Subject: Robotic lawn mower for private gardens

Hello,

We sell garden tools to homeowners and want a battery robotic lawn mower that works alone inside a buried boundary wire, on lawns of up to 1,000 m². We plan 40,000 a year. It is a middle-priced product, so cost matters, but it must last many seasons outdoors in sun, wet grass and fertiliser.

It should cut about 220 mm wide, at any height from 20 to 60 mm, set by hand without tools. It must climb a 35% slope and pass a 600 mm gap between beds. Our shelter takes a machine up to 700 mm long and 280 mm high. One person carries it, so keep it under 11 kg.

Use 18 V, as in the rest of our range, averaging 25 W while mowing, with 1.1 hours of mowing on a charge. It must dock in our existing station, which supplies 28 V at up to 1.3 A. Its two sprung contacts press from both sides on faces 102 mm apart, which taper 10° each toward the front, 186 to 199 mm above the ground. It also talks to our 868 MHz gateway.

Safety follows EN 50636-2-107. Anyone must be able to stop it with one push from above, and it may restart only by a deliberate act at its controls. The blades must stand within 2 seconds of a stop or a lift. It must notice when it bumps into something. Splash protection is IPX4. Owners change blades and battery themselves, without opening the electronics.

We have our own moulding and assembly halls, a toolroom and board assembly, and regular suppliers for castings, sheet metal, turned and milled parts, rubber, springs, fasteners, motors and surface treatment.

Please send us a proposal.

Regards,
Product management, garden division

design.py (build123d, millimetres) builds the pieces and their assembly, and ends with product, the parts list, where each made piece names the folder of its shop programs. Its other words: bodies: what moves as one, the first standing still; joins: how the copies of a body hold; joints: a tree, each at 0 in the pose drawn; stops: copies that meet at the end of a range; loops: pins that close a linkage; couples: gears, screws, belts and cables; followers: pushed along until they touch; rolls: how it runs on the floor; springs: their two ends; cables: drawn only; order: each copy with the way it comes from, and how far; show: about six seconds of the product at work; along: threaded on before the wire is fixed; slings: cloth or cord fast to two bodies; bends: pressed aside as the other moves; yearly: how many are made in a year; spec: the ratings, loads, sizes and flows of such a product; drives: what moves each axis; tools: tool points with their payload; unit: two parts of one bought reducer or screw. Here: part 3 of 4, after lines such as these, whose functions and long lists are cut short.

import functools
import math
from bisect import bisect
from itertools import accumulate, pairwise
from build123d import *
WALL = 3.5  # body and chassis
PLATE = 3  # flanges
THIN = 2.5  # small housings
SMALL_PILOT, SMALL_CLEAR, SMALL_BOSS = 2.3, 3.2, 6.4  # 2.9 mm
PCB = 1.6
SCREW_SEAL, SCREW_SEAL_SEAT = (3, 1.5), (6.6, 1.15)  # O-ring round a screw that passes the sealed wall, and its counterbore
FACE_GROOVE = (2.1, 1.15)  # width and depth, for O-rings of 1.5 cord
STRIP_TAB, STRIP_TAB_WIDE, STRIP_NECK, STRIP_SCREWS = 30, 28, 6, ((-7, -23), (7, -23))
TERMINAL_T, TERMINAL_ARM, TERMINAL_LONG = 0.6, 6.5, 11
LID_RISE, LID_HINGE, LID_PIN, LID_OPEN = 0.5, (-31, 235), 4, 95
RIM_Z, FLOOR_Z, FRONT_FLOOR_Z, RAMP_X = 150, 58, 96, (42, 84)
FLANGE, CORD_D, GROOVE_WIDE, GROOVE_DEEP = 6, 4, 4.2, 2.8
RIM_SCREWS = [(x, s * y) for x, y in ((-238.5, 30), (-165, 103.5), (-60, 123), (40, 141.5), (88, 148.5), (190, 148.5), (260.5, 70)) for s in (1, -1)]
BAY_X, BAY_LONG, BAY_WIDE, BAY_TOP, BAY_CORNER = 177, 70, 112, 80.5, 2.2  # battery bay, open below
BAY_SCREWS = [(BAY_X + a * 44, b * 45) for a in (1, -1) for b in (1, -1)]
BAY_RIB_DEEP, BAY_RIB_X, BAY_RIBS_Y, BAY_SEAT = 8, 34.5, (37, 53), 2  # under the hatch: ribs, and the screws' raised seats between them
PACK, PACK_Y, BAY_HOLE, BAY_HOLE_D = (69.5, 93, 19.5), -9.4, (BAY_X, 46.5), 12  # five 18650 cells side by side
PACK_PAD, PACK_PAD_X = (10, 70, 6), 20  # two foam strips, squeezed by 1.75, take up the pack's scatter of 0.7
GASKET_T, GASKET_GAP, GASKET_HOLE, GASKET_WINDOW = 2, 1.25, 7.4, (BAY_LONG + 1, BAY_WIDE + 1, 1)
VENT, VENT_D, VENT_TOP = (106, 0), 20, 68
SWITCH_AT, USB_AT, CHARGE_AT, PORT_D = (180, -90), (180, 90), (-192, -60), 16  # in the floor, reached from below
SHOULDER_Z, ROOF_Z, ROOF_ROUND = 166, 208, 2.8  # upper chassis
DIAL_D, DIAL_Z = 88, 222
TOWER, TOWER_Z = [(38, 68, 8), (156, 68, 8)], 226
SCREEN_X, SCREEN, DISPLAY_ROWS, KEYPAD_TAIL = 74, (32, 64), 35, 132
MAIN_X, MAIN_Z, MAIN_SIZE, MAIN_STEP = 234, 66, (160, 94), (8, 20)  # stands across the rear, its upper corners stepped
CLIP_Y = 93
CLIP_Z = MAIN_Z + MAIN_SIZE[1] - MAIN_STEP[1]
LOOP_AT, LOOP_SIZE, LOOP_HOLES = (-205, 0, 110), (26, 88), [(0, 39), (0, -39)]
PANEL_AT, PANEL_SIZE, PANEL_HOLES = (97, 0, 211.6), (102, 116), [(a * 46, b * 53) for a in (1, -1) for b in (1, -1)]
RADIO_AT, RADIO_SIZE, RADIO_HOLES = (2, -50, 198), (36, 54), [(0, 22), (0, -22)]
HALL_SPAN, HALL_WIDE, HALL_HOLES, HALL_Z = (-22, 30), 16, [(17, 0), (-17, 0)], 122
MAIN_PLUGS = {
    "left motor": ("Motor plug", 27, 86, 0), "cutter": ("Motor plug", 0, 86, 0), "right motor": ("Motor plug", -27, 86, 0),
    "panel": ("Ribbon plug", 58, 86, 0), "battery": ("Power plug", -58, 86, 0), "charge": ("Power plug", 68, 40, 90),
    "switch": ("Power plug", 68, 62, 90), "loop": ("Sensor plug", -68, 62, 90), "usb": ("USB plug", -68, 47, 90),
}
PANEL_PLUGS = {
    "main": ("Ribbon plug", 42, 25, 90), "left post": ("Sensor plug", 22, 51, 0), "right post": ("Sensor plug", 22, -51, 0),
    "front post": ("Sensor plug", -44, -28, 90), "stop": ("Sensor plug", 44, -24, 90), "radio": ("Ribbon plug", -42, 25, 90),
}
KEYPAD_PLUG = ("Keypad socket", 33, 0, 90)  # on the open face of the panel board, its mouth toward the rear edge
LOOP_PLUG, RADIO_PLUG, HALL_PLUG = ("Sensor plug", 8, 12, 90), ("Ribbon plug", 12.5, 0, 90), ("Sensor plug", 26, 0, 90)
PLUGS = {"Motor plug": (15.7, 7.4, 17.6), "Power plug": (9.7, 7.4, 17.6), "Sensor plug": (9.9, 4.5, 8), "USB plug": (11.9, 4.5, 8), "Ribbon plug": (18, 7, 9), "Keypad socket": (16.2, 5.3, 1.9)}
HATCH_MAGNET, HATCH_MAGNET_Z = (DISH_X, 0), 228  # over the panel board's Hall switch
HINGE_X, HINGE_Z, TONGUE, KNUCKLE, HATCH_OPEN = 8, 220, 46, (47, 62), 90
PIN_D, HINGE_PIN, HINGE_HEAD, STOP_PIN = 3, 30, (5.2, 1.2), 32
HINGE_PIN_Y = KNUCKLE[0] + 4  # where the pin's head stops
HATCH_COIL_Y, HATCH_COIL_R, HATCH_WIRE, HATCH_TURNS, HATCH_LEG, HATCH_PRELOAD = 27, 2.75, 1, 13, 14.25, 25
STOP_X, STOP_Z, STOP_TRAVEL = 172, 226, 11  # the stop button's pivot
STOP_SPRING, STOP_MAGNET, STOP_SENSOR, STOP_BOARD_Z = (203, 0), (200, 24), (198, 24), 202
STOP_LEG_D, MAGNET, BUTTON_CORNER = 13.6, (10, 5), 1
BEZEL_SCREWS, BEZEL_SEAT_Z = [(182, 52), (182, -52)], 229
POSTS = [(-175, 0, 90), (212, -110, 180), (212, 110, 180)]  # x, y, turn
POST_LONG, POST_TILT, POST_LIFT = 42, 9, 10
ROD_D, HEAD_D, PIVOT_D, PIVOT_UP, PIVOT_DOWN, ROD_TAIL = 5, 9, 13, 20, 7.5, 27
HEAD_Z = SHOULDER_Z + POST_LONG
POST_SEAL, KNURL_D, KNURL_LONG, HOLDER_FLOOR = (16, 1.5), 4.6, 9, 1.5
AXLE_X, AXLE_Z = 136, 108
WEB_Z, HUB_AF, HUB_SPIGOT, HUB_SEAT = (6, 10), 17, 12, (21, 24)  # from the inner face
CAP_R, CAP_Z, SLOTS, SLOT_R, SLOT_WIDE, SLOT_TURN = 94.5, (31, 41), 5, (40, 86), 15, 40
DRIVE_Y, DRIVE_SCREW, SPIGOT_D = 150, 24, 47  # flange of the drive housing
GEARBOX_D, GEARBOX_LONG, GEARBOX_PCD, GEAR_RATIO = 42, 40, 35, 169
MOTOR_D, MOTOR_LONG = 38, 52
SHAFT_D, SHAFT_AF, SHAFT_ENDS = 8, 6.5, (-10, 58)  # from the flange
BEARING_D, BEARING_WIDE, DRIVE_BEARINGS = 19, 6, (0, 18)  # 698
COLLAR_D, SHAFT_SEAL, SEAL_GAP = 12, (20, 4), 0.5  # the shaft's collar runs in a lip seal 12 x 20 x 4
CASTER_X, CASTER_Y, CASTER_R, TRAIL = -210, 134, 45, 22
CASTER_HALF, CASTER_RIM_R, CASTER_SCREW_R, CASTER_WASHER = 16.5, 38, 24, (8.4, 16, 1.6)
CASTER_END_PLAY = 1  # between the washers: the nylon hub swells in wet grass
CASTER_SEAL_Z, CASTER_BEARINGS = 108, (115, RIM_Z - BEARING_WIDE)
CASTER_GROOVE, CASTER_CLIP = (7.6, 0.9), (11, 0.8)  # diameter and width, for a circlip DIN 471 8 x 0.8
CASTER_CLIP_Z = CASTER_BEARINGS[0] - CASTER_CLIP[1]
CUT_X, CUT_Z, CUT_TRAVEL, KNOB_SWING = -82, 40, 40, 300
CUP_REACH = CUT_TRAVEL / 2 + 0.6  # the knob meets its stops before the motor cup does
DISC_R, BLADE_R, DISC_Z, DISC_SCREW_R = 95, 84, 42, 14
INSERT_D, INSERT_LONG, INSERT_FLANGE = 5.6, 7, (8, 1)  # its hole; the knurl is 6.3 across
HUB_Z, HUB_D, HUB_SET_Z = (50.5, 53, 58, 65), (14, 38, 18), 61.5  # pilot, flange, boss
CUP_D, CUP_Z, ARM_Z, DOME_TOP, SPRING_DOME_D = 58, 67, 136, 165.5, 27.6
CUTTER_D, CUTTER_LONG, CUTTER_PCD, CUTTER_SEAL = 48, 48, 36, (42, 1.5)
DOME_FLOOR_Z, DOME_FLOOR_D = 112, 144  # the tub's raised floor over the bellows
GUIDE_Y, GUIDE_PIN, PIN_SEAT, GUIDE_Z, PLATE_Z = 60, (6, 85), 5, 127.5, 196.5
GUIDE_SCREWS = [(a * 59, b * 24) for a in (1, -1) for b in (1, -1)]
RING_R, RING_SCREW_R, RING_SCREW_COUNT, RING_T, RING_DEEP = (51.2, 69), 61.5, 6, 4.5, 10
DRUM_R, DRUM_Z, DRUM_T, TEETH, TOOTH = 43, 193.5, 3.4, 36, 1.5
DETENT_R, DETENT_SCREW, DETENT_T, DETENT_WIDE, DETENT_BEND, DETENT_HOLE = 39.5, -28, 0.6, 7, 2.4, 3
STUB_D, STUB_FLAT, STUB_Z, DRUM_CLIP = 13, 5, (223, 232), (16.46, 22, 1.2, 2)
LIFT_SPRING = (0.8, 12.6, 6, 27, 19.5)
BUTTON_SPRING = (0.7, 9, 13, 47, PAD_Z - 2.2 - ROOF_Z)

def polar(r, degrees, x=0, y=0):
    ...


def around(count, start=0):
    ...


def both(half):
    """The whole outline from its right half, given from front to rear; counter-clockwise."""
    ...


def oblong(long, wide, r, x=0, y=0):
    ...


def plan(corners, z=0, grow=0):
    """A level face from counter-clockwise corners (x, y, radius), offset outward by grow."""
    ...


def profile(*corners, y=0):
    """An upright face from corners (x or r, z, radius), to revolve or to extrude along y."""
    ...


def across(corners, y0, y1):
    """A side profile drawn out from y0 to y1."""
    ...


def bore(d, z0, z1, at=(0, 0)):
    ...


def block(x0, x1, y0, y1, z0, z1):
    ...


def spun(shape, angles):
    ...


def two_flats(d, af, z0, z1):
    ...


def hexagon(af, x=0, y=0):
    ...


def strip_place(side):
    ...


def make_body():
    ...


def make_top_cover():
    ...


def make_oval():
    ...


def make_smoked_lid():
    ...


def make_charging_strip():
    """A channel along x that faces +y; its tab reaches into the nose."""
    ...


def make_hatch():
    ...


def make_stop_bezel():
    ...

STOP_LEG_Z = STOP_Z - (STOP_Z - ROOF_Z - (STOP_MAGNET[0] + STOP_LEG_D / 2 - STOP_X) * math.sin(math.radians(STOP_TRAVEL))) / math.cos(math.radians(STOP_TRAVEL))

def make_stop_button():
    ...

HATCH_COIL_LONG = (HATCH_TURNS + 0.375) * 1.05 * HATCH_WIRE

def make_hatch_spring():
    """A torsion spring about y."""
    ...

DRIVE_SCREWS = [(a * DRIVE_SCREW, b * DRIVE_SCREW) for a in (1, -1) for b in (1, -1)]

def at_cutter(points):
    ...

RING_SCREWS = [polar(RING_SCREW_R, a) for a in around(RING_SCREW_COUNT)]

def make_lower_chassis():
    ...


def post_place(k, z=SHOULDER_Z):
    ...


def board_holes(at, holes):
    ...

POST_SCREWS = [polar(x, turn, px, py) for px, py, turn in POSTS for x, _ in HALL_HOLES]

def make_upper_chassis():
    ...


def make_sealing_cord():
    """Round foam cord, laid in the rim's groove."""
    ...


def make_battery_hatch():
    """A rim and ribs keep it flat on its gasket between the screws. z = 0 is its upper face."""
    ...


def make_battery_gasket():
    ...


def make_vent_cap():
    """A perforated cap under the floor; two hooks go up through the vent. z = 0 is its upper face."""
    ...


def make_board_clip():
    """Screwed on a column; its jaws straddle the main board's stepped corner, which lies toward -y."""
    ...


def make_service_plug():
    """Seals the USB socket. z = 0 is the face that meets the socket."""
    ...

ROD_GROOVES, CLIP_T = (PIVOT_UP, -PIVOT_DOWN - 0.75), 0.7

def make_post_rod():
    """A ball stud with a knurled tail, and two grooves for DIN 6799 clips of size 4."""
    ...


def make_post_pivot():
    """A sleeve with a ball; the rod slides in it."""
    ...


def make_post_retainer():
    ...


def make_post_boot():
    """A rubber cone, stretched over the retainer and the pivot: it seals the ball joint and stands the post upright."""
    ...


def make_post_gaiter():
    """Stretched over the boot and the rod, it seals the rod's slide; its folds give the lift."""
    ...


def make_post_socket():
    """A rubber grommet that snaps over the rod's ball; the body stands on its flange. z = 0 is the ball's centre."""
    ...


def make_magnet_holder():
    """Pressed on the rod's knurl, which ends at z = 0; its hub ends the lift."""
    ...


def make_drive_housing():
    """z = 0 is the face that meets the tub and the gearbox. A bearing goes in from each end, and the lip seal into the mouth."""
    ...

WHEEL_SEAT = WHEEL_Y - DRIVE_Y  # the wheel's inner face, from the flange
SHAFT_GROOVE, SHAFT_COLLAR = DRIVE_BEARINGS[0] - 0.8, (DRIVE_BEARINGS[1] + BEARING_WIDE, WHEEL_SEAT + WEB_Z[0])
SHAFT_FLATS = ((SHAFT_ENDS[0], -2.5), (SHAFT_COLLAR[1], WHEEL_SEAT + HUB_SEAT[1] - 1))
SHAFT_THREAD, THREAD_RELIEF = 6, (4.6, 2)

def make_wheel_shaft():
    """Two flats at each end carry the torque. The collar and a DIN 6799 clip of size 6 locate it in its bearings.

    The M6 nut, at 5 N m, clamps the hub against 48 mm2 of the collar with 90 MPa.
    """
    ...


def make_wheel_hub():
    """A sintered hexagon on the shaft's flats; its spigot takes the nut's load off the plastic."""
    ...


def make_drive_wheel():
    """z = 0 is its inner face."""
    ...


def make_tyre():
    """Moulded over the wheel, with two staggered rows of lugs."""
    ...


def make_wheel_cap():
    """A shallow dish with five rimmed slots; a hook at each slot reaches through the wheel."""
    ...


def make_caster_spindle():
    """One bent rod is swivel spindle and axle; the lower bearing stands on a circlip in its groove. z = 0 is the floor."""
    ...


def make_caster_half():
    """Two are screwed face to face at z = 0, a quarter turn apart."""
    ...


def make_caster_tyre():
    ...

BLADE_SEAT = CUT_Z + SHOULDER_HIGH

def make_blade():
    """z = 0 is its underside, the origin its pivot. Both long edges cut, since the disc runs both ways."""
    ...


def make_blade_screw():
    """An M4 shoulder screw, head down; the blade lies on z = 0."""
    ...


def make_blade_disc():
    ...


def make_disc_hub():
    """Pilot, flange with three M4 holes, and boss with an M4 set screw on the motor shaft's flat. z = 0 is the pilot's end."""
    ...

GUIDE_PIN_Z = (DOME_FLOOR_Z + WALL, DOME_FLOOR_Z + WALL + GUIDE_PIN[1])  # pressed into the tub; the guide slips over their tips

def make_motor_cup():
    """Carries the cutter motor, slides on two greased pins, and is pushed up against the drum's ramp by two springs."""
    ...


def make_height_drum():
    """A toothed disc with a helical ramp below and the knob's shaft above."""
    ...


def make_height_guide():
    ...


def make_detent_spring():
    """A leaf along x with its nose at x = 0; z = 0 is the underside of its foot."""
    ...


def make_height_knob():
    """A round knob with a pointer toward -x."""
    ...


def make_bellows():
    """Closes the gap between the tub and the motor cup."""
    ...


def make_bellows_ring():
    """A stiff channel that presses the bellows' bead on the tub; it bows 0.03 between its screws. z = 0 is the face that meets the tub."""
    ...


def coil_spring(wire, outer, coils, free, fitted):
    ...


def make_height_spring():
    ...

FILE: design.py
def make_lift_spring():
    return coil_spring(*LIFT_SPRING)


def make_button_spring():
    return coil_spring(*BUTTON_SPRING)


# ---------------------------------------------------------------- Circuit boards, bare

MAIN_OUTLINE = [(s * x, y) for s in (1, -1) for x, y in [(MAIN_SIZE[0] / 2, 0), (MAIN_SIZE[0] / 2, MAIN_SIZE[1] - MAIN_STEP[1]), (MAIN_SIZE[0] / 2 - MAIN_STEP[0], MAIN_SIZE[1] - MAIN_STEP[1]), (MAIN_SIZE[0] / 2 - MAIN_STEP[0], MAIN_SIZE[1])][::s]]
MAIN_OUTLINE = [(x, y, 1) for x, y in MAIN_OUTLINE]
PANEL_OUTLINE, LOOP_OUTLINE, RADIO_OUTLINE = (oblong(*size, 2) for size in (PANEL_SIZE, LOOP_SIZE, RADIO_SIZE))
HALL_OUTLINE = oblong(HALL_SPAN[1] - HALL_SPAN[0], HALL_WIDE, 2, sum(HALL_SPAN) / 2)


def circuit_board(outline, holes=()):
    with BuildPart() as board:
        extrude(plan(outline), PCB, dir=(0, 0, 1))
        if holes:
            with Locations(*holes):
                Cylinder(SMALL_CLEAR / 2, 4 * PCB, mode=Mode.SUBTRACT)
    return board.part


def make_main_board():
    return circuit_board(MAIN_OUTLINE)


def make_panel_board():
    return circuit_board(PANEL_OUTLINE, PANEL_HOLES)


def make_loop_board():
    return circuit_board(LOOP_OUTLINE, LOOP_HOLES)


def make_radio_board():
    return circuit_board(RADIO_OUTLINE, RADIO_HOLES)


def make_hall_board():
    return circuit_board(HALL_OUTLINE, HALL_HOLES)


# ---------------------------------------------------------------- Bought parts, modelled simply


def round_part(*corners):
    with BuildPart() as part:
        revolve(profile(*corners), Axis.Z)
    return part.part


def ring(inner, outer, high):
    return round_part((inner / 2, 0), (outer / 2, 0), (outer / 2, high), (inner / 2, high))


def screw(d, long, head, high, tip, key):
    """A pan or button head screw with a six-sided recess."""
    with BuildPart() as part:
        revolve(profile((0, -long), (tip[0] / 2, -long), (d / 2, tip[1] - long), (d / 2, 0), (head / 2, 0), (head / 2, 0.5 * high), (0.32 * head, high), (0, high)), Axis.Z)
        extrude(plan(hexagon(key), high), 0.6 * high, dir=(0, 0, -1), mode=Mode.SUBTRACT)
    return part.part


def make_tapping_screw(d, long):
    return screw(d, long, *{4.2: (8, 3.5, (0.8, 3.4), 3.4), 2.9: (5.5, 2.4, (0.6, 2.3), 2.3)}[d])


def make_motor_screw():
    return screw(3, 8, 5.6, 2.4, (2.3, 0.4), 2.3)


def make_disc_screw():
    return screw(4, 8, 7.6, 2.2, (3.1, 0.5), 2.5)


def make_set_screw():
    with BuildPart() as part:
        revolve(profile((0, -5), (1.55, -5), (2, -4.5), (2, 0), (0, 0)), Axis.Z)
        extrude(plan(hexagon(2)), 2, dir=(0, 0, -1), mode=Mode.SUBTRACT)
    return part.part


def make_insert():
    """Goes in from above, so that the blade pulls its flange onto the boss; the screw's shoulder bears on its end, z = 0."""
    r, (flange, high) = INSERT_D / 2 + 0.02, INSERT_FLANGE  # without the knurl, which melts into the boss
    return round_part((2, 0), (r, 0), (r, INSERT_LONG), (flange / 2, INSERT_LONG), (flange / 2, INSERT_LONG + high), (2, INSERT_LONG + high))


def make_lock_nut():
    with BuildPart() as nut:
        extrude(plan(hexagon(10)), 5.2, dir=(0, 0, 1))
        revolve(profile((0, 5.2), (4.7, 5.2), (4, 7), (0, 7)), Axis.Z)
        Cylinder(SHAFT_THREAD / 2, 20, mode=Mode.SUBTRACT)
    return nut.part


def make_dowel(d, long):
    return round_part((0, 0), (d / 2 - 0.3, 0), (d / 2, 0.3), (d / 2, long - 0.3), (d / 2 - 0.3, long), (0, long))


def make_hinge_pin():
    """Its point finds the ears and the coil; z = 0 is the underside of its head."""
    (head, high), r = HINGE_HEAD, PIN_D / 2
    return round_part((0, -HINGE_PIN), (r - 0.7, -HINGE_PIN), (r, 1.2 - HINGE_PIN), (r, 0), (head / 2, 0), (head / 2, high), (0, high))


def make_magnet(d, high):
    return round_part((0, 0), (d / 2 - 0.15, 0), (d / 2, 0.2), (d / 2, high - 0.2), (d / 2 - 0.15, high), (0, high))


def make_outer_ring():
    """Outer ring of a 698 bearing, with its recessed seals."""
    r, wide = BEARING_D / 2, BEARING_WIDE
    return round_part((5.9, 0.5), (8.2, 0.5), (8.2, 0), (r, 0), (r, wide), (8.2, wide), (8.2, wide - 0.5), (5.9, wide - 0.5))


def open_ring(inner, outer, high, mouth):
    """A clip that is open toward +x."""
    with BuildPart() as clip:
        add(ring(inner, outer, high))
        add(block(0, outer, -mouth / 2, mouth / 2, 0, high), mode=Mode.SUBTRACT)
    return clip.part


def make_push_on_retainer():
    return round_part((6.5, 0), (6.5, 0.3), (4.9, 0.3), (4, 1.3), (4, 0.9), (4.8, 0))


def make_o_ring(inner, cord):
    with BuildPart() as seal:
        Torus((inner + cord) / 2, cord / 2)
    return seal.part


def make_lip_seal(shaft, outer, wide):
    """The lip faces +z."""
    r = shaft / 2
    return round_part((outer / 2, 0), (outer / 2, wide), (r + 0.6, wide), (r, wide - 0.5), (r, wide - 1), (r + 1, wide - 1.2), (outer / 2 - 1.2, wide - 1.2), (outer / 2 - 1.2, 0))


# The wheel gearmotor; z = 0 is the gearbox's face
MOTOR_END, ROTOR_D, OUTPUT_D, OUTPUT_Z = -GEARBOX_LONG - MOTOR_LONG, 20, 14, -16
GEARBOX_HOLES, CUTTER_HOLES, MOTOR_THREAD = [polar(GEARBOX_PCD / 2, a) for a in around(4)], [polar(CUTTER_PCD / 2, a) for a in around(3)], 7


def make_wheel_stator():
    r, room = MOTOR_D / 2, ROTOR_D / 2 + 0.4
    return round_part((0, MOTOR_END), (r - 1, MOTOR_END), (r, MOTOR_END + 1), (r, -GEARBOX_LONG), (2.02, -GEARBOX_LONG), (2.02, -GEARBOX_LONG - 5), (room, -GEARBOX_LONG - 5), (room, MOTOR_END + 9), (2.02, MOTOR_END + 9), (2.02, MOTOR_END + 3), (0, MOTOR_END + 3))


def make_wheel_rotor():
    """Magnet rotor, shaft and sun pinion."""
    r, low, high = ROTOR_D / 2, MOTOR_END + 9.1, -GEARBOX_LONG - 5.1
    return round_part((0, MOTOR_END + 4), (2, MOTOR_END + 4), (2, low), (r, low), (r, high), (2, high), (2, OUTPUT_Z - 8), (3.5, OUTPUT_Z - 8), (3.5, OUTPUT_Z - 0.2), (0, OUTPUT_Z - 0.2))


def make_gearbox():
    """It sits in the housing's spigot, and its face holds the inner bearing in."""
    r, neck = GEARBOX_D / 2, OUTPUT_D / 2 + 0.03
    with BuildPart() as gearbox:
        revolve(profile((4, -GEARBOX_LONG), (r, -GEARBOX_LONG), (r, 0), (neck, 0), (neck, OUTPUT_Z + 4.1), (16.2, OUTPUT_Z + 4.1), (16.2, OUTPUT_Z - 0.1), (4, OUTPUT_Z - 0.1)), Axis.Z)
        add([bore(3, -MOTOR_THREAD, 0, p) for p in GEARBOX_HOLES], mode=Mode.SUBTRACT)
    return gearbox.part


def make_gearbox_output():
    """The last planet carrier, with a socket for the wheel shaft's flats."""
    top = SHAFT_FLATS[0][1]
    with BuildPart() as carrier:
        revolve(profile((0, OUTPUT_Z), (16, OUTPUT_Z), (16, OUTPUT_Z + 4), (OUTPUT_D / 2, OUTPUT_Z + 4), (OUTPUT_D / 2, top), (0, top)), Axis.Z)
        add(two_flats(SHAFT_D + 0.06, SHAFT_AF + 0.06, SHAFT_ENDS[0] - 0.5, top), mode=Mode.SUBTRACT)
    return carrier.part


CUTTER_Z, CUTTER_FLAT = CUP_Z + THIN, 3.5


def make_cutter_stator():
    """z = 0 is its mounting face."""
    r, shaft = CUTTER_D / 2, SHAFT_D / 2 + 0.02
    with BuildPart() as stator:
        revolve(profile((shaft, -THIN), (8, -THIN), (8, 0), (r, 0), (r, CUTTER_LONG - 1), (r - 1, CUTTER_LONG), (0, CUTTER_LONG), (0, CUTTER_LONG - 2), (shaft, CUTTER_LONG - 2), (shaft, CUTTER_LONG - 9), (13.4, CUTTER_LONG - 9), (13.4, 9), (shaft, 9)), Axis.Z)
        add([bore(3, 0, MOTOR_THREAD, p) for p in CUTTER_HOLES], mode=Mode.SUBTRACT)
    return stator.part


def make_cutter_rotor():
    r, end = SHAFT_D / 2 - 0.01, HUB_Z[0] + 1 - CUTTER_Z
    with BuildPart() as rotor:
        revolve(profile((0, end), (r - 0.5, end), (r, end + 0.5), (r, 9.1), (13, 9.1), (13, CUTTER_LONG - 9.1), (r, CUTTER_LONG - 9.1), (r, CUTTER_LONG - 3), (0, CUTTER_LONG - 3)), Axis.Z)
        add(block(-5, -CUTTER_FLAT, -4, 4, HUB_SET_Z - CUTTER_Z - 3, HUB_SET_Z - CUTTER_Z + 3), mode=Mode.SUBTRACT)
    return rotor.part


def make_ear_clamp():
    inner = CUP_D + 3.2
    with BuildPart() as clamp:
        add([ring(inner, inner + 1.2, 6), block(inner / 2 + 0.1, inner / 2 + 3, -4, 4, 0, 6)])
    return clamp.part


def make_battery():
    """Five cells side by side in a sleeve, with their protection board."""
    long, wide, high = PACK
    with BuildPart() as pack:
        with BuildSketch(Plane.YZ.offset(-long / 2)), Locations((0, high / 2)):
            RectangleRounded(wide, high, 9)
        extrude(amount=long)
        fillet([edge for face in pack.faces().filter_by(Axis.X) for edge in face.edges()], 2)
    return pack.part


def make_battery_pad():
    long, wide, high = PACK_PAD
    with BuildPart() as pad:
        Box(long, wide, high, align=(Align.CENTER, Align.CENTER, Align.MIN))
    return pad.part


def make_display():
    """Stands on two pin rows; z = 0 is the board's face."""
    top = TOWER_Z - WALL - PANEL_AT[2] - 0.1
    with BuildPart() as display:
        add(block(-SCREEN[0] / 2 - 4, SCREEN[0] / 2 + 4, -SCREEN[1] / 2 - 4, SCREEN[1] / 2 + 4, top - 5, top))
        add([block(s * DISPLAY_ROWS / 2 - 1.25, s * DISPLAY_ROWS / 2 + 1.25, -12.7, 12.7, 0, top - 5) for s in (1, -1)])
    return display.part


def make_keypad():
    """A self-adhesive film with a window and embossed keys. z = 0 is its underside."""
    keys = [(x, y) for x in (104, 118, 132, 146) for y in (-44, -28, -12)] + [(x, y) for x in (108, 126, 144) for y in (22, 44)] + [(62, 48), (84, 48), (62, -48), (84, -48)]
    with BuildPart() as keypad:
        extrude(plan(both(TOWER), 0, -3), 0.6, dir=(0, 0, 1))
        with BuildSketch(), Locations(*keys):
            Circle(5)
        extrude(amount=1.2)
    return keypad.part


def make_main_switch():
    """Snaps into its hole; z = 0 is the panel's face."""
    barb = across([(9.4, -WALL - 0.05), (10.1, -WALL - 0.05), (9.4, -9)], -3, 3)
    with BuildPart() as switch:
        add([block(-9.5, 9.5, -6.4, 6.4, -11, 0), block(-3.9, 3.9, -2.4, 2.4, -17, -11), block(-10.5, 10.5, -7.5, 7.5, 0, 2)])
        add([across([(-8.3, 2), (8.3, 2), (8.3, 5), (0, 3), (-8.3, 3)], -5, 5), *spun(barb, (0, 180))])
    return switch.part


PORT_FLANGE, PORT_LONG, PORT_BORE, PORT_DEEP = 1.5, 20, 12, 13
PORT_LATCH, CHARGE_PLUG = (6, 8, 0.5), (16, 14, 18)  # groove: from, to, depth; the plug's grip: diameter, height, reach of its tail

def wall_barbs(r):
    """Hold a round socket in a wall that stands on z = 0."""
    return spun(across([(r - 0.5, WALL + 0.05), (r + 0.55, WALL + 0.05), (r - 0.5, 9)], -1.5, 1.5), (0, 180))


def make_port():
    """A sealed socket, for USB or the charging plug. It snaps into the floor from below; z = 0 is the floor's underside."""
    r, inner, (z0, z1, deep) = PORT_D / 2 - 0.05, PORT_BORE / 2, PORT_LATCH
    latch = [(inner, z1), (inner + deep, z1), (inner + deep, z0), (inner, z0)]
    with BuildPart() as socket:
        revolve(profile((inner, -PORT_FLANGE), (10, -PORT_FLANGE), (10, 0), (r, 0), (r, PORT_LONG), (0, PORT_LONG), (0, PORT_DEEP), (inner, PORT_DEEP), *latch), Axis.Z)
        add(wall_barbs(r))
    return socket.part


def make_charging_plug():
    """An angled plug that latches in its socket, its tail toward -x; z = 0 is the floor's underside."""
    (d, high, reach), r, (z0, z1, deep) = CHARGE_PLUG, PORT_BORE / 2 - 0.02, PORT_LATCH
    low, nose = -PORT_FLANGE - high, PORT_DEEP - 0.5
    with BuildPart() as plug:
        revolve(profile((0, low), (d / 2, low, 2), (d / 2, -PORT_FLANGE), (r, -PORT_FLANGE), (r, z0 + 0.05), (r + deep - 0.1, z0 + 0.05), (r, z1 - 0.1), (r, nose - 1), (r - 0.6, nose), (0, nose)), Axis.Z)
        add(Solid.make_cylinder(4, reach, Plane((0, 0, low + high / 2), z_dir=(-1, 0, 0))))
    return plug.part


BATTERY_PLUG_R, BATTERY_PLUG_HIGH = 5.5, 13


def make_battery_socket():
    """Snaps into the bay's roof, so that the pack unplugs from below; z = 0 is the roof's underside."""
    r, high = BAY_HOLE_D / 2 - 0.05, BATTERY_PLUG_HIGH
    with BuildPart() as socket:
        revolve(profile((0, -high), (BATTERY_PLUG_R, -high), (BATTERY_PLUG_R, -1.5), (7.5, -1.5), (7.5, 0), (r, 0), (r, high), (0, high)), Axis.Z)
        add(wall_barbs(r))
    return socket.part


def make_strip_terminal():
    """A ring terminal under z = 0, its barrel bent down."""
    with BuildPart() as terminal:
        with BuildSketch(), Locations((0, -TERMINAL_ARM / 2)):
            SlotCenterToCenter(TERMINAL_ARM, 6, rotation=90)
        extrude(amount=-TERMINAL_T)
        add(bore(4, -TERMINAL_LONG, 0, (0, -TERMINAL_ARM)))
        Cylinder(SMALL_CLEAR / 2, 4, mode=Mode.SUBTRACT)
    return terminal.part


def make_vent_filter():
    return round_part((0, 0), (14, 0), (14, 0.4), (0, 0.4))


def make_keypad_socket():
    """Takes the keypad's bare tail from -y; z = 0 is the board's face."""
    long, wide, high = PLUGS["Keypad socket"]
    with BuildPart() as socket:
        add(block(-long / 2, long / 2, -wide / 2, wide / 2, 0, high))
        add(block(-5.6, 5.6, -wide / 2, 0, high / 2 - 0.25, high / 2 + 0.25), mode=Mode.SUBTRACT)
    return socket.part


def make_plug(kind):
    """A keyed plug in its shrouded header; z = 0 is the board's face."""
    long, wide, high = PLUGS[kind]
    with BuildPart() as plug:
        add(block(-long / 2, long / 2, -wide / 2, wide / 2, 0, high - 2))
        add(block(0.8 - long / 2, long / 2 - 0.8, 0.7 - wide / 2, wide / 2 - 0.7, 0, high))
        add(block(-1.5, 1.5, 0, wide / 2, 0, high))
    return plug.part


# ---------------------------------------------------------------- Places

SIDES = (-1, 1)  # left, right
FLIP = Rot(180, 0, 0)


def down(points, z):
    """Places of screws that go down, their heads on z."""
    return [Pos(x, y, z) for x, y in points]


def up(points, z):
    return [Pos(x, y, z) * FLIP for x, y in points]


def along_y(x, y, z):
    return Location((x, y, z), (-90, 0, 0))


def drive(side, z=0, turn=0):
    return Location((AXLE_X, side * DRIVE_Y, AXLE_Z), (-90 * side, 0, 0)) * Location((0, 0, z), (0, 0, turn))


def axle(side, z=0):
    return drive(side, z, SLOT_TURN)


def caster(side, z=0):
    return Pos(CASTER_X, side * CASTER_Y, z)


def caster_wheel(side, half=1):
    middle = caster(side) * along_y(TRAIL, 0, CASTER_R)
    return middle if half > 0 else middle * FLIP * Rot(0, 0, 90)


def cutter(z=0, turn=0):
    return Location((CUT_X, 0, z), (0, 0, turn))


def blade_place(turn, z):
    return cutter(z, turn) * Pos(BLADE_R, 0, 0)


MAIN_PLACE = Plane((MAIN_X + PCB, 0, MAIN_Z), x_dir=(0, -1, 0), z_dir=(-1, 0, 0)).location
PANEL_PLACE, RADIO_PLACE, LOOP_PLACE = Pos(PANEL_AT) * FLIP, Pos(RADIO_AT) * FLIP, Pos(LOOP_AT)
HALL_PLACES = [*(post_place(k, HALL_Z - PCB) for k in range(3)), Location((*STOP_SENSOR, STOP_BOARD_Z - PCB), (0, 0, 90))]
HALL_NAMES = ("front sensor", "left sensor", "right sensor", "stop sensor")


def plug_place(board, plug, under=False):
    _, x, y, turn = plug
    return board * (Pos(x, y, 0) * FLIP if under else Pos(x, y, PCB)) * Rot(0, 0, turn)


# Every plug: its piece, its place and its board
SOCKETS = {
    **{f"main {name}": (plug[0], plug_place(MAIN_PLACE, plug), "Main board-1") for name, plug in MAIN_PLUGS.items()},
    **{f"panel {name}": (plug[0], plug_place(PANEL_PLACE, plug), "Panel board-1") for name, plug in PANEL_PLUGS.items()},
    "keypad": (KEYPAD_PLUG[0], plug_place(PANEL_PLACE, KEYPAD_PLUG), "Panel board-1"),
    "loop": (LOOP_PLUG[0], plug_place(LOOP_PLACE, LOOP_PLUG), "Loop board-1"),
    "radio": (RADIO_PLUG[0], plug_place(RADIO_PLACE, RADIO_PLUG), "Radio board-1"),
    **{name: (HALL_PLUG[0], plug_place(HALL_PLACES[k], HALL_PLUG, True), f"Hall board-{k + 1}") for k, name in enumerate(HALL_NAMES)},
}


def plugs(kind):
    return each(make_plug(kind), [place for piece, place, _ in SOCKETS.values() if piece == kind])


def each(part, places):
    return [place * part for place in places]


HATCH_SPRINGS = [Pos(HINGE_X, y, HINGE_Z + 0.37) for y in (-HATCH_COIL_Y - HATCH_COIL_LONG, HATCH_COIL_Y)]
HUB_END, SPACER_LONG = CASTER_HALF + 1, CASTER_BEARINGS[1] - CASTER_BEARINGS[0] - BEARING_WIDE
DETENT_PLACE = Location((CUT_X - DETENT_R, 0, PLATE_Z + PLATE), (0, 0, -90))
CLIP_PLACES = [Location((MAIN_X + PCB / 2, s * CLIP_Y, CLIP_Z), (0, 0, 90 - 90 * s)) for s in SIDES]
SPRING_Z, POST_Z = DOME_FLOOR_Z + WALL, SHOULDER_Z - ROD_TAIL
BAY_Z = FLOOR_Z - GASKET_GAP
TERMINALS = {s: strip_place(s) * Pos(STRIP_SCREWS[s > 0]) for s in SIDES}  # under the rear screw of each strip
SEAL_SINK = SCREW_SEAL_SEAT[1] / 2

if __name__ == "__main__":
    long_screw, screw_13, small_screw, m3 = make_tapping_screw(4.2, 16), make_tapping_screw(4.2, 13), make_tapping_screw(2.9, 9.5), make_motor_screw()
    inner_ring, outer_ring = ring(SHAFT_D, 11.3, BEARING_WIDE), make_outer_ring()
    screw_seal, magnet, port = make_o_ring(*SCREW_SEAL), make_magnet(*MAGNET), make_port()
    posts = [post_place(k) for k in range(3)]
    assembly = Compound(children=[
        Pos() * make_lower_chassis(),  # Lower chassis-1
        Pos() * make_upper_chassis(),  # Upper chassis-1
        Pos(0, 0, RIM_Z - GROOVE_DEEP / 2) * make_sealing_cord(),  # Sealing cord-1
        *each(long_screw, down(RIM_SCREWS, RIM_Z + WALL)),  # Rim screw
        Pos() * make_body(),  # Body-1
        Pos() * make_top_cover(),  # Top cover-1
        Pos() * make_oval(),  # Oval-1
        Pos() * make_smoked_lid(),  # Smoked lid-1
        *each(make_charging_strip(), [strip_place(s) for s in SIDES]),  # Charging strip
        *each(make_strip_terminal(), TERMINALS.values()),  # Strip terminal
        *each(small_screw, [p for s in SIDES for p in (strip_place(s) * Pos(STRIP_SCREWS[s < 0]) * FLIP, TERMINALS[s] * Pos(0, 0, -TERMINAL_T) * FLIP)]),  # Strip screw
        Pos() * make_hatch(),  # Hatch-1
        Pos(*HATCH_MAGNET, HATCH_MAGNET_Z + 0.2) * magnet,  # Hatch magnet-1
        *each(make_hinge_pin(), [Location((HINGE_X, s * HINGE_PIN_Y, HINGE_Z), (-90 * s, 0, 0)) for s in SIDES]),  # Hinge pin
        *each(make_hatch_spring(), HATCH_SPRINGS),  # Hatch spring
        Pos() * make_stop_bezel(),  # Stop bezel-1
        *each(small_screw, up(BEZEL_SCREWS, BEZEL_SEAT_Z - WALL)),  # Bezel screw
        *each(screw_seal, down(BEZEL_SCREWS, BEZEL_SEAT_Z - SEAL_SINK)),  # Bezel seal
        Pos() * make_stop_button(),  # Stop button-1
        along_y(STOP_X, -STOP_PIN / 2, STOP_Z) * make_dowel(PIN_D, STOP_PIN),  # Button pin-1
        Pos(*STOP_SPRING, ROOF_Z) * make_button_spring(),  # Button spring-1
        Pos(*STOP_MAGNET, STOP_LEG_Z + 0.2) * magnet,  # Button magnet-1
        *each(magnet, [p * Pos(0, 0, -ROD_TAIL - HOLDER_FLOOR - MAGNET[1]) for p in posts]),  # Magnet
        *each(make_post_rod(), posts),  # Post rod
        *each(make_post_pivot(), posts),  # Post pivot
        *each(make_o_ring(*POST_SEAL), [post_place(k, SHOULDER_Z + FACE_GROOVE[1] / 2) for k in range(3)]),  # Post seal
        *each(make_post_retainer(), posts),  # Post retainer
        *each(small_screw, down(POST_SCREWS, SHOULDER_Z + THIN)),  # Retainer screw
        *each(make_post_boot(), posts),  # Post boot
        *each(make_post_gaiter(), posts),  # Post gaiter
        *each(make_post_socket(), [post_place(k, HEAD_Z) for k in range(3)]),  # Post socket
        *each(make_magnet_holder(), [post_place(k, POST_Z) for k in range(3)]),  # Magnet holder
        *each(open_ring(4, 9, CLIP_T, 3.4), [*(p * Pos(0, 0, ROD_GROOVES[0] + 0.02) for p in posts), *(p * Location((0, 0, ROD_GROOVES[1] + 0.02), (0, 0, 90)) for p in posts[1:])]),  # Post clip
        post_place(0, POST_Z + HOLDER_FLOOR) * make_lift_spring(),  # Lift spring-1
        *each(make_drive_housing(), [drive(s) for s in SIDES]),  # Drive housing
        *each(screw_13, [drive(s) * p for s in SIDES for p in down(DRIVE_SCREWS, PLATE)]),  # Housing screw
        *each(make_o_ring(SPIGOT_D, 2), [drive(s, -1.35) for s in SIDES]),  # Housing seal
        *each(make_wheel_stator(), [drive(s) for s in SIDES]),  # Wheel motor
        *each(make_wheel_rotor(), [drive(s) for s in SIDES]),  # Wheel rotor
        *each(make_gearbox(), [drive(s) for s in SIDES]),  # Gearbox
        *each(make_gearbox_output(), [axle(s) for s in SIDES]),  # Gearbox output
        *each(m3, [drive(s) * p for s in SIDES for p in down(GEARBOX_HOLES, PLATE)]),  # Gearbox screw
        *each(screw_seal, [drive(s) * p for s in SIDES for p in down(GEARBOX_HOLES, SEAL_SINK)]),  # Gearbox seal
        *each(make_wheel_shaft(), [axle(s) for s in SIDES]),  # Wheel shaft
        *each(inner_ring, [drive(s, z) for s in SIDES for z in DRIVE_BEARINGS]),  # Drive inner ring
        *each(outer_ring, [drive(s, z) for s in SIDES for z in DRIVE_BEARINGS]),  # Drive outer ring
        *each(open_ring(6, 12, CLIP_T, 5.2), [drive(s, SHAFT_GROOVE + 0.05) for s in SIDES]),  # Shaft clip
        *each(make_lip_seal(COLLAR_D, *SHAFT_SEAL), [drive(s, SHAFT_COLLAR[0] + SEAL_GAP) for s in SIDES]),  # Shaft seal
        *each(make_wheel_hub(), [axle(s, WHEEL_SEAT + WEB_Z[0]) for s in SIDES]),  # Wheel hub
        *each(make_drive_wheel(), [axle(s, WHEEL_SEAT) for s in SIDES]),  # Drive wheel
        *each(make_tyre(), [axle(s, WHEEL_SEAT) for s in SIDES]),  # Tyre
        *each(ring(6.4, 18, 1.6), [axle(s, WHEEL_SEAT + HUB_SEAT[1]) for s in SIDES]),  # Wheel washer
        *each(make_lock_nut(), [axle(s, WHEEL_SEAT + HUB_SEAT[1] + 1.6) for s in SIDES]),  # Wheel nut
        *each(make_wheel_cap(), [axle(s, WHEEL_SEAT) for s in SIDES]),  # Wheel cap
        *each(make_caster_spindle(), [caster(s) for s in SIDES]),  # Caster spindle
        *each(inner_ring, [caster(s, z) for s in SIDES for z in CASTER_BEARINGS]),  # Caster inner ring
        *each(outer_ring, [caster(s, z) for s in SIDES for z in CASTER_BEARINGS]),  # Caster outer ring
        *each(ring(SHAFT_D + 0.2, 11, SPACER_LONG), [caster(s, CASTER_BEARINGS[0] + BEARING_WIDE) for s in SIDES]),  # Caster spacer
        *each(make_lip_seal(SHAFT_D, 20, 5), [caster(s, CASTER_SEAL_Z + 5) * FLIP for s in SIDES]),  # Caster seal
        *each(open_ring(CASTER_GROOVE[0], *CASTER_CLIP, 1), [caster(s, CASTER_CLIP_Z) for s in SIDES]),  # Caster clip
        *each(open_ring(SHAFT_D, 12.8, 0.8, 1), [caster_wheel(s) * Pos(0, 0, HUB_END + CASTER_WASHER[2]) for s in SIDES]),  # Grip ring
        *each(make_push_on_retainer(), [p for s in SIDES for p in (caster(s, RIM_Z), caster_wheel(s, -1) * Pos(0, 0, HUB_END + CASTER_END_PLAY + CASTER_WASHER[2]))]),  # Lock washer
        *each(ring(*CASTER_WASHER), [caster_wheel(s, half) * Pos(0, 0, HUB_END + gap) for s in SIDES for half, gap in ((1, 0), (-1, CASTER_END_PLAY / 2))]),  # Caster washer
        *each(make_caster_half(), [caster_wheel(s, half) for s in SIDES for half in (1, -1)]),  # Caster half
        *each(make_caster_tyre(), [caster_wheel(s) for s in SIDES]),  # Caster tyre
        *each(small_screw, [caster_wheel(s, half) * Pos(0, y * CASTER_SCREW_R, THIN) for s in SIDES for half in (1, -1) for y in SIDES]),  # Caster screw
        cutter() * make_motor_cup(),  # Motor cup-1
        cutter(CUTTER_Z - FACE_GROOVE[1] / 2) * make_o_ring(*CUTTER_SEAL),  # Cutter seal-1
        cutter(CUTTER_Z) * make_cutter_stator(),  # Cutter motor-1
        cutter(CUTTER_Z) * make_cutter_rotor(),  # Cutter rotor-1
        *each(m3, up(at_cutter(CUTTER_HOLES), CUP_Z)),  # Cutter screw
        cutter(HUB_Z[0]) * make_disc_hub(),  # Disc hub-1
        cutter(HUB_SET_Z) * Location((-CUTTER_FLAT - 5, 0, 0), (0, -90, 0)) * make_set_screw(),  # Set screw-1
        cutter() * make_blade_disc(),  # Blade disc-1
        *each(make_disc_screw(), up([polar(DISC_SCREW_R, a, CUT_X) for a in around(3)], HUB_Z[1] - PLATE)),  # Disc screw
        *each(make_insert(), [blade_place(a, BLADE_SEAT) for a in around(3)]),  # Blade insert
        *each(make_blade(), [blade_place(a, CUT_Z) for a in around(3)]),  # Blade
        *each(make_blade_screw(), [blade_place(a, CUT_Z) for a in around(3)]),  # Blade screw
        cutter() * make_bellows(),  # Bellows-1
        cutter(CUP_Z + 2) * make_ear_clamp(),  # Bellows clamp-1
        cutter(DOME_FLOOR_Z) * make_bellows_ring(),  # Bellows ring-1
        *each(screw_13, up(at_cutter(RING_SCREWS), DOME_FLOOR_Z - RING_T)),  # Ring screw
        cutter() * make_height_guide(),  # Height guide-1
        *each(screw_13, down(at_cutter(GUIDE_SCREWS), GUIDE_Z + PLATE)),  # Guide screw
        *each(make_dowel(*GUIDE_PIN), [Pos(CUT_X, s * GUIDE_Y, GUIDE_PIN_Z[0]) for s in SIDES]),  # Guide pin
        *each(make_height_spring(), [Pos(CUT_X, s * GUIDE_Y, SPRING_Z) for s in SIDES]),  # Height spring
        cutter() * make_height_drum(),  # Height drum-1
        cutter(PLATE_Z + PLATE + 0.3) * open_ring(*DRUM_CLIP),  # Drum clip-1
        DETENT_PLACE * make_detent_spring(),  # Detent spring-1
        DETENT_PLACE * Pos(DETENT_SCREW, 0, DETENT_T) * small_screw,  # Detent screw-1
        cutter(DIAL_Z - 1.3) * make_o_ring(16, 2),  # Drum seal-1
        cutter() * make_height_knob(),  # Height knob-1
        Pos(*BAY_HOLE, BAY_TOP) * make_battery_socket(),  # Battery socket-1
        Pos(BAY_X, PACK_Y, BAY_TOP - PACK[2]) * make_battery(),  # Battery-1
        Pos(BAY_X, 0, FLOOR_Z - (GASKET_GAP + GASKET_T) / 2) * make_battery_gasket(),  # Battery gasket-1
        Pos(BAY_X, 0, BAY_Z) * make_battery_hatch(),  # Battery hatch-1
        *each(make_battery_pad(), [Pos(BAY_X + s * PACK_PAD_X, PACK_Y, BAY_Z) for s in SIDES]),  # Battery pad
        *each(long_screw, up(BAY_SCREWS, BAY_Z - WALL - BAY_SEAT)),  # Battery screw
        Pos(*VENT, VENT_TOP) * make_vent_filter(),  # Vent filter-1
        Pos(*VENT, FLOOR_Z) * make_vent_cap(),  # Vent cap-1
        Pos(*SWITCH_AT, FLOOR_Z) * FLIP * make_main_switch(),  # Main switch-1
        Pos(*USB_AT, FLOOR_Z) * port,  # USB socket-1
        Pos(*USB_AT, FLOOR_Z - PORT_FLANGE) * make_service_plug(),  # Service plug-1
        Pos(*CHARGE_AT, FRONT_FLOOR_Z) * port,  # Charging socket-1
        Pos(*CHARGE_AT, FRONT_FLOOR_Z) * make_charging_plug(),  # Charging plug-1
        MAIN_PLACE * make_main_board(),  # Main board-1
        *each(make_board_clip(), CLIP_PLACES),  # Board clip
        *each(screw_13, [p * Pos(0, 0, THIN) for p in CLIP_PLACES]),  # Clip screw
        PANEL_PLACE * make_panel_board(),  # Panel board-1
        *each(small_screw, up(board_holes(PANEL_AT, PANEL_HOLES), PANEL_AT[2] - PCB)),  # Panel screw
        Pos(SCREEN_X, 0, PANEL_AT[2]) * make_display(),  # Display-1
        Pos(0, 0, TOWER_Z) * make_keypad(),  # Keypad-1
        RADIO_PLACE * make_radio_board(),  # Radio board-1
        *each(small_screw, up(board_holes(RADIO_AT, RADIO_HOLES), RADIO_AT[2] - PCB)),  # Radio screw
        LOOP_PLACE * make_loop_board(),  # Loop board-1
        *each(small_screw, down(board_holes(LOOP_AT, LOOP_HOLES), LOOP_AT[2] + PCB)),  # Loop screw
        *each(make_hall_board(), HALL_PLACES),  # Hall board
        *each(small_screw, [board * p for board in HALL_PLACES for p in up(HALL_HOLES, 0)]),  # Sensor screw
        *plugs("Motor plug"),  # Motor plug
        *plugs("Power plug"),  # Power plug
        *plugs("Sensor plug"),  # Sensor plug
        *plugs("USB plug"),  # USB plug
        *plugs("Ribbon plug"),  # Ribbon plug
        SOCKETS["keypad"][1] * make_keypad_socket(),  # Keypad socket-1
    ])

# ---------------------------------------------------------------- The product

GREY, BLACK, RUBBER = "#4b4c4e plastic", "black plastic", "black rubber"
MADE = {
    "Body": ("ASA", GREY), "Top cover": ("ASA", "#00b9e4 plastic"), "Oval": ("ASA", "#c3c6cf paint"), "Smoked lid": ("PC", "#202028 clear plastic"),
    "Charging strip": ("phosphor bronze", "nickel"), "Hatch": ("ASA", "#3a3b3d plastic"), "Stop bezel": ("ASA", "#3a3b3d plastic"),
    "Stop button": ("ASA", "#f5502a plastic"), "Hatch spring": ("stainless spring steel 301", "stainless steel"),
    "Lower chassis": ("ASA", "#3a3b3d plastic"), "Upper chassis": ("ASA", "#3a3b3d plastic"), "Battery hatch": ("ASA", "#3a3b3d plastic"),
    "Battery gasket": ("foam", RUBBER), "Vent cap": ("acetal (POM)", BLACK), "Board clip": ("acetal (POM)", "white plastic"), "Service plug": ("TPE", RUBBER),
    "Post rod": ("stainless steel 304", "stainless steel"), "Post pivot": ("acetal (POM)", "white plastic"), "Post retainer": ("PA6-GF30", BLACK),
    "Post boot": ("rubber EPDM", RUBBER), "Post gaiter": ("rubber EPDM", RUBBER), "Post socket": ("rubber EPDM", RUBBER), "Magnet holder": ("PA6", "white plastic"),
    "Drive housing": ("PA6-GF30", BLACK), "Wheel shaft": ("stainless steel 420", "stainless steel"),
    "Wheel hub": ("sintered stainless steel", "stainless steel"), "Drive wheel": ("PP-GF30", BLACK), "Tyre": ("TPE", RUBBER), "Wheel cap": ("ASA", "#b9bbb8 plastic"),
    "Caster spindle": ("mild steel S235", "zinc steel"), "Caster half": ("PA6", BLACK), "Caster tyre": ("TPE", RUBBER),
    "Blade": ("stainless steel 420", "stainless steel"), "Blade screw": ("bolt steel 23MnB4", "zinc steel"), "Blade disc": ("PA6-GF30", BLACK),
    "Disc hub": ("aluminium 6061-T6", "aluminium"), "Motor cup": ("PA6-GF30", BLACK), "Height drum": ("acetal (POM)", "white plastic"),
    "Height guide": ("PA6-GF30", BLACK), "Detent spring": ("stainless spring steel 301", "stainless steel"), "Height knob": ("ASA", "#d8262a plastic"),
    "Bellows": ("rubber EPDM", RUBBER), "Bellows ring": ("PA6-GF30", BLACK), "Height spring": ("stainless steel 304", "stainless steel"),
    "Lift spring": ("stainless steel 304", "stainless steel"), "Button spring": ("stainless steel 304", "stainless steel"),
    **{f"{name} board": ("FR4", "green plastic") for name in ("Main", "Panel", "Loop", "Radio", "Hall")},
}
# Screws and clips out in the wet are stainless, and all M3 and M4 screws, the blades' too, carry a locking patch
STANDARD = {
    "TAPPING 4.2x16": ["Rim screw", "Battery screw"],
    "TAPPING 4.2x13": ["Housing screw", "Ring screw", "Guide screw", "Clip screw"],
    "TAPPING 2.9x9.5": ["Strip screw", "Bezel screw", "Retainer screw", "Caster screw", "Detent screw", "Panel screw", "Radio screw", "Loop screw", "Sensor screw"],
    "ISO7045 M3x8": ["Gearbox screw", "Cutter screw"], "ISO7380 M4x8": ["Disc screw"], "ISO4026 M4x5": ["Set screw"],
    "ISO7040 M6": ["Wheel nut"], "ISO2338 6x85": ["Guide pin"], "MAGNET 10x5": ["Magnet", "Button magnet", "Hatch magnet"],
    "DIN6799 4": ["Post clip"], "DIN6799 6": ["Shaft clip"], "ORING 47x2": ["Housing seal"], "ORING 16x2": ["Drum seal"],
    "ORING 16x1.5": ["Post seal"], "ORING 42x1.5": ["Cutter seal"], "ORING 3x1.5": ["Gearbox seal", "Bezel seal"],
}
GEARMOTOR = f"brushless motor 18 V 12 W with Hall sensors, 0.025 N m/A, 3 ohm, and planetary gearbox {GEAR_RATIO}:1"
CUTTER_MOTOR = "brushless motor 18 V 25 W 2300 rpm, 0.06 N m/A, 2 ohm, with Hall sensors and sealed ball bearings"


def bought(name, material, finish, grams, **more):
    return {"bought": name, "material": material, "finish": finish, "grams": grams, **more}


def tapped(points, way):
    return [{"male": False, "d": 3, "pitch": 0.5, "from": [x, y, 0], "to": [x, y, way * MOTOR_THREAD]} for x, y in points]


PIECES = {
    **{name: {"folder": name.lower().replace(" ", "_"), "material": material, "finish": finish} for name, (material, finish) in MADE.items()},
    **{name: {"bought": size} for size, names in STANDARD.items() for name in names},
    **{f"{place} {name} ring": bought("ball bearing 698-2RS 8 x 19 x 6", "steel", "steel", grams) for place in ("Drive", "Caster") for name, grams in (("inner", 2.5), ("outer", 4.8))},
    "Wheel motor": bought(GEARMOTOR, "steel", "zinc steel", 210),
    "Wheel rotor": bought(GEARMOTOR, "steel", "steel", 75),
    "Gearbox": bought(GEARMOTOR, "steel", "blackened steel", 265, threads=tapped(GEARBOX_HOLES, -1)),
    "Gearbox output": bought(GEARMOTOR, "steel", "steel", 35),
    "Cutter motor": bought(CUTTER_MOTOR, "steel", "aluminium", 290, threads=tapped(CUTTER_HOLES, 1)),
    "Cutter rotor": bought(CUTTER_MOTOR, "steel", "steel", 120),
    "Battery": bought("lithium-ion pack 5S1P 18 V 2.1 Ah with protection board and thermistor", "plastic", "blue plastic", 290),
    "Display": bought("graphic LCD module 128 x 64 3.3 V SPI", "glass", "#8a9a86 plastic", 24),
    "Keypad": bought("self-adhesive membrane keypad with clear window and a bare flat tail 11 x 80", "PET", "#77797c plastic", 12),
    "Main switch": bought("sealed snap-in rocker switch 24 V 10 A IP65", "plastic", BLACK, 6),
    "USB socket": bought("sealed snap-in USB panel socket 16 mm IP67 with gasket", "plastic", BLACK, 6),
    "Battery socket": bought("keyed plug in its snap-in panel socket, 4-pole 8 A", "plastic", BLACK, 5),
    "Battery pad": bought("self-adhesive EPDM foam strip 10 x 70 x 6", "foam", RUBBER, 0.6),
    "Charging socket": bought("sealed snap-in panel socket 16 mm IP67 with gasket, 2-pole 3 A", "plastic", BLACK, 6),
    "Charging plug": bought("keyed angled push-pull plug IP67, 2-pole 3 A", "plastic", BLACK, 6),
    "Blade insert": bought("flanged heat-set insert M4 x 8 for a 5.6 hole", "brass", "brass", 1.1, threads=[{"male": False, "d": 4, "pitch": 0.7, "from": [0, 0, 0], "to": [0, 0, INSERT_LONG + INSERT_FLANGE[1]]}]),
    "Strip terminal": bought("angled crimp ring terminal M3", "brass", "tin", 0.6),
    "Hinge pin": bought(f"headed hinge pin {PIN_D} x {HINGE_PIN}, knurled under its head", "stainless steel", "stainless steel", 1.9),
    "Button pin": bought(f"grooved pin ISO 8741 {PIN_D} x {STOP_PIN}", "stainless steel", "stainless steel", 1.8),
    "Vent filter": bought("self-adhesive vent membrane 28 mm", "PET", "white plastic", 0.3),
    "Sealing cord": bought("EPDM foam cord 4 mm", "foam", RUBBER, 9),
    "Shaft seal": bought("rotary lip seal 12 x 20 x 4 NBR", "rubber NBR", RUBBER, 2),
    "Caster seal": bought("rotary lip seal 8 x 20 x 5 NBR", "rubber NBR", RUBBER, 2),
    "Caster spacer": bought(f"spacer sleeve 8.2 x 11 x {SPACER_LONG}", "plastic", "white plastic", 1.1),
    "Caster clip": bought("circlip DIN 471 8 x 0.8", "stainless spring steel 301", "stainless steel", 0.2),
    "Grip ring": bought("grip ring clip for a plain 8 mm shaft", "stainless spring steel 301", "stainless steel", 0.4),
    "Drum clip": bought("grip ring clip for a plain 16.5 mm shaft", "spring steel", "blackened steel", 1.5),
    "Lock washer": bought("push-on retaining clip for a plain 8 mm shaft", "stainless spring steel 301", "stainless steel", 0.2),
    "Caster washer": bought("washer ISO 7089 M8", "stainless steel", "stainless steel", 1.8),
    "Wheel washer": bought("large washer ISO 7093 M6", "stainless steel", "stainless steel", 3),
    "Bellows clamp": bought("stepless ear clamp 62 mm", "stainless steel", "stainless steel", 6),
    "Motor plug": bought("keyed latching plug and header 8-pole 3 mm 8.5 A", "plastic", "white plastic", 3),
    "Power plug": bought("keyed latching plug and header 4-pole 3 mm 8.5 A", "plastic", "white plastic", 1.6),
    "Sensor plug": bought("keyed plug and header 4-pole 2 mm", "plastic", "white plastic", 0.6),
    "USB plug": bought("keyed plug and header 5-pole 2 mm", "plastic", "white plastic", 0.7),
    "Ribbon plug": bought("keyed ribbon plug and header 10-pole 2 mm", "plastic", BLACK, 1.5),
    "Keypad socket": bought("flat-cable socket with flip lock, 10-pole 1 mm", "plastic", "white plastic", 0.3),
}
PIECES["Detent spring"]["flexible"] = True


def copies(name, first, last=None):
    """Copies 1 to first, or first to last."""
    return [f"{name}-{k}" for k in (range(first, last + 1) if last else range(1, first + 1))]


def of(k, *names, count=1):
    """The k-th set of count copies of each piece."""
    return [copy for name in names for copy in copies(name, (k - 1) * count + 1, k * count)]


def plugs_on(board):
    kinds = [piece for piece, _, _ in SOCKETS.values()]
    return [f"{piece}-{kinds[: k + 1].count(piece)}" for k, (piece, _, on) in enumerate(SOCKETS.values()) if on == board]


HANDS = ((1, "left", -1), (2, "right", 1))
POST_BODIES = ("front pivot", "left post", "right post")
BOARDS = ["Main board-1", "Panel board-1", "Loop board-1", "Radio board-1", *copies("Hall board", 4)]
X, Y, Z = (1, 0, 0), (0, 1, 0), (0, 0, 1)
AHEAD, LEFT, BELOW = (-1, 0, 0), (0, -1, 0), (0, 0, -1)

BODIES = {
    "chassis": ["Lower chassis-1"],
    **{f"{hand} wheel": of(k, "Gearbox output", "Wheel shaft", "Wheel hub", "Drive wheel", "Tyre", "Wheel washer", "Wheel nut", "Wheel cap", "Shaft clip") + of(k, "Drive inner ring", count=2) for k, hand, _ in HANDS},
    **{f"{hand} rotor": of(k, "Wheel rotor") for k, hand, _ in HANDS},
    **{f"{hand} caster": of(k, "Caster spindle", "Caster spacer", "Caster clip", "Grip ring") + of(k, "Caster inner ring", "Lock washer", "Caster washer", count=2) for k, hand, _ in HANDS},
    **{f"{hand} caster wheel": of(k, "Caster tyre") + of(k, "Caster half", count=2) + of(k, "Caster screw", count=4) for k, hand, _ in HANDS},
    "carriage": ["Motor cup-1", "Cutter seal-1", "Cutter motor-1", "Bellows-1", "Bellows clamp-1", *copies("Cutter screw", 3)],
    "disc": of(1, "Cutter rotor", "Disc hub", "Set screw", "Blade disc") + of(1, "Disc screw", "Blade insert", "Blade screw", count=3),
    **{f"blade {k}": of(k, "Blade") for k in (1, 2, 3)},
    "knob": ["Height drum-1", "Drum clip-1", "Height knob-1"],
    "hatch": ["Hatch-1", "Hatch magnet-1"],
    "stop button": ["Stop button-1", "Button magnet-1"],
    "front pivot": ["Post pivot-1"],
    "front rod": of(1, "Post rod", "Post gaiter", "Post clip", "Magnet holder", "Magnet"),
    **{f"{hand} post": of(k + 1, "Post pivot", "Post rod", "Post gaiter", "Post clip", "Magnet holder", "Magnet") + of(k + 3, "Post clip") for k, hand, _ in HANDS},
    "body": ["Body-1", "Top cover-1", "Oval-1", *copies("Charging strip", 2), *copies("Strip terminal", 2), *copies("Strip screw", 4), *copies("Post socket", 3)],
    "lid": ["Smoked lid-1"],
}

JOINS = [
    *([piece, "Body-1", "snap"] for piece in ["Top cover-1", "Oval-1", *copies("Post socket", 3)]),
    *([piece, "Lower chassis-1", "snap"] for piece in ("Vent cap-1", "Main switch-1", "USB socket-1", "Battery socket-1", "Charging socket-1")),
    # Bearings sit in moulded seats, from just loose to 0.12 tight, and shoulders and clips locate them
    *([piece, "Lower chassis-1", "press"] for piece in copies("Caster outer ring", 4) + copies("Caster seal", 2)),
    *([piece, "Upper chassis-1", "press"] for piece in ("Hinge pin-1", "Hinge pin-2", "Button pin-1")),
    *([plug, board, "solder"] for board in BOARDS for plug in plugs_on(board)),
    ["Display-1", "Panel board-1", "solder"], ["Keypad-1", "Upper chassis-1", "glue"], ["Vent filter-1", "Lower chassis-1", "glue"],
    ["Charging plug-1", "Charging socket-1", "snap"], ["Service plug-1", "USB socket-1", "press"], ["Drum clip-1", "Height drum-1", "clamp"],
    ["Button magnet-1", "Stop button-1", "glue"], ["Hatch magnet-1", "Hatch-1", "glue"], *([pad, "Battery hatch-1", "glue"] for pad in copies("Battery pad", 2)),
    ["Height knob-1", "Height drum-1", "press"],
    ["Bellows clamp-1", "Bellows-1", "clamp"], ["Bellows-1", "Motor cup-1", "clamp"],
    *([pin, "Lower chassis-1", "press"] for pin in copies("Guide pin", 2)),
    *([insert, "Blade disc-1", "press"] for insert in copies("Blade insert", 3)),  # knurled, and set with heat
    *([*of(k, a, b), "press"] for k in (1, 2, 3) for a, b in (("Magnet holder", "Post rod"), ("Post boot", "Post retainer"), ("Post boot", "Post pivot"), ("Post gaiter", "Post boot"), ("Post gaiter", "Post rod"))),
    *([*of(k, "Magnet", "Magnet holder"), "glue"] for k in (1, 2, 3)),
    *([f"Post clip-{k}", f"Post rod-{rod}", "snap"] for k, rod in enumerate((1, 2, 3, 2, 3), 1)),
    *([*of(k, a, b), how] for k in (1, 2) for a, b, how in (("Tyre", "Drive wheel", "overmould"), ("Wheel cap", "Drive wheel", "snap"), ("Shaft seal", "Drive housing", "press"), ("Shaft clip", "Wheel shaft", "snap"))),
    *([ring, f"Drive housing-{k}", "press"] for k in (1, 2) for ring in of(k, "Drive outer ring", count=2)),
    *([clip, f"Caster spindle-{k}", "clamp"] for k in (1, 2) for clip in of(k, "Grip ring") + of(k, "Lock washer", count=2)),
    *([*of(k, "Caster clip", "Caster spindle"), "snap"] for k in (1, 2)),
]


def joint(name, kind, on, at, axis, moves=None, **more):
    return {"name": name, "type": kind, "on": on, "moves": moves or name, "at": at, "axis": axis, **more}


def post_swing(degrees):
    return {way: [-degrees, degrees] for way in ("tilt", "lean", "turn")}


JOINTS = [
    *(joint(f"{hand} {part}", "hinge", "chassis", (AXLE_X, s * DRIVE_Y, AXLE_Z), LEFT) for _, hand, s in HANDS for part in ("wheel", "rotor")),
    *(joint(f"{hand} caster", "hinge", "chassis", (CASTER_X, s * CASTER_Y, RIM_Z), Z) for _, hand, s in HANDS),
    *(joint(f"{hand} caster wheel", "hinge", f"{hand} caster", (CASTER_X + TRAIL, s * CASTER_Y, CASTER_R), LEFT) for _, hand, s in HANDS),
    joint("knob", "hinge", "chassis", (CUT_X, 0, DRUM_Z), Z, range=[-KNOB_SWING / 2, KNOB_SWING / 2], holds_by=["Detent spring-1", "Height drum-1"]),
    joint("height", "slide", "chassis", (CUT_X, 0, ARM_Z), Z, "carriage", range=[-CUP_REACH, CUP_REACH]),
    joint("cutter", "hinge", "carriage", (CUT_X, 0, CUP_Z), Z, "disc"),
    *(joint(f"blade {k}", "hinge", "disc", (*polar(BLADE_R, a, CUT_X), CUT_Z), Z, holds_by="load") for k, a in enumerate(around(3), 1)),
    joint("stop button", "hinge", "chassis", (STOP_X, 0, STOP_Z), Y, range=[0, STOP_TRAVEL]),
    joint("hatch", "hinge", "chassis", (HINGE_X, 0, HINGE_Z), LEFT, range=[0, HATCH_OPEN], after={"stop button": STOP_TRAVEL}),
    # The posts tilt until the body meets the height dial; the boots spring them back, and keep them from turning far
    *(joint(name, "ball", "chassis", (x, y, SHOULDER_Z), Z, range=post_swing(POST_TILT), holds_by=of(k, "Post boot", "Post pivot")) for k, (name, (x, y, _)) in enumerate(zip(POST_BODIES, POSTS), 1)),
    joint("lift", "slide", "front pivot", (*POSTS[0][:2], SHOULDER_Z), Z, "front rod", range=[0, POST_LIFT]),
    joint("body", "ball", "front rod", (*POSTS[0][:2], HEAD_Z), Z, range=post_swing(POST_TILT)),
    joint("lid", "hinge", "body", (LID_HINGE[0], 0, LID_HINGE[1]), Y, range=[0, LID_OPEN], holds_by="hand"),
]

STOPS = [
    {"joint": name, "at": at, "between": between}
    for name, at, between in (
        ("knob", -KNOB_SWING / 2, ["Height drum-1", "Height guide-1"]), ("knob", KNOB_SWING / 2, ["Height drum-1", "Height guide-1"]),
        ("height", -CUP_REACH, ["Motor cup-1", "Lower chassis-1"]), ("height", CUP_REACH, ["Motor cup-1", "Height guide-1"]),
        ("stop button", 0, ["Stop button-1", "Stop bezel-1"]), ("stop button", STOP_TRAVEL, ["Stop button-1", "Upper chassis-1"]),
        ("hatch", 0, ["Hatch-1", "Upper chassis-1"]), ("hatch", HATCH_OPEN, ["Hatch-1", "Upper chassis-1"]),
        ("lift", 0, ["Post clip-1", "Post pivot-1"]), ("lift", POST_LIFT, ["Magnet holder-1", "Post pivot-1"]),
        ("lid", 0, ["Smoked lid-1", "Body-1"]), ("lid", LID_OPEN, ["Smoked lid-1", "Body-1"]),
    )
]


def spring(copy, on, start, moves, end):
    return {"copy": copy, "from": [on, tuple(start)], "to": [moves, tuple(end)]}
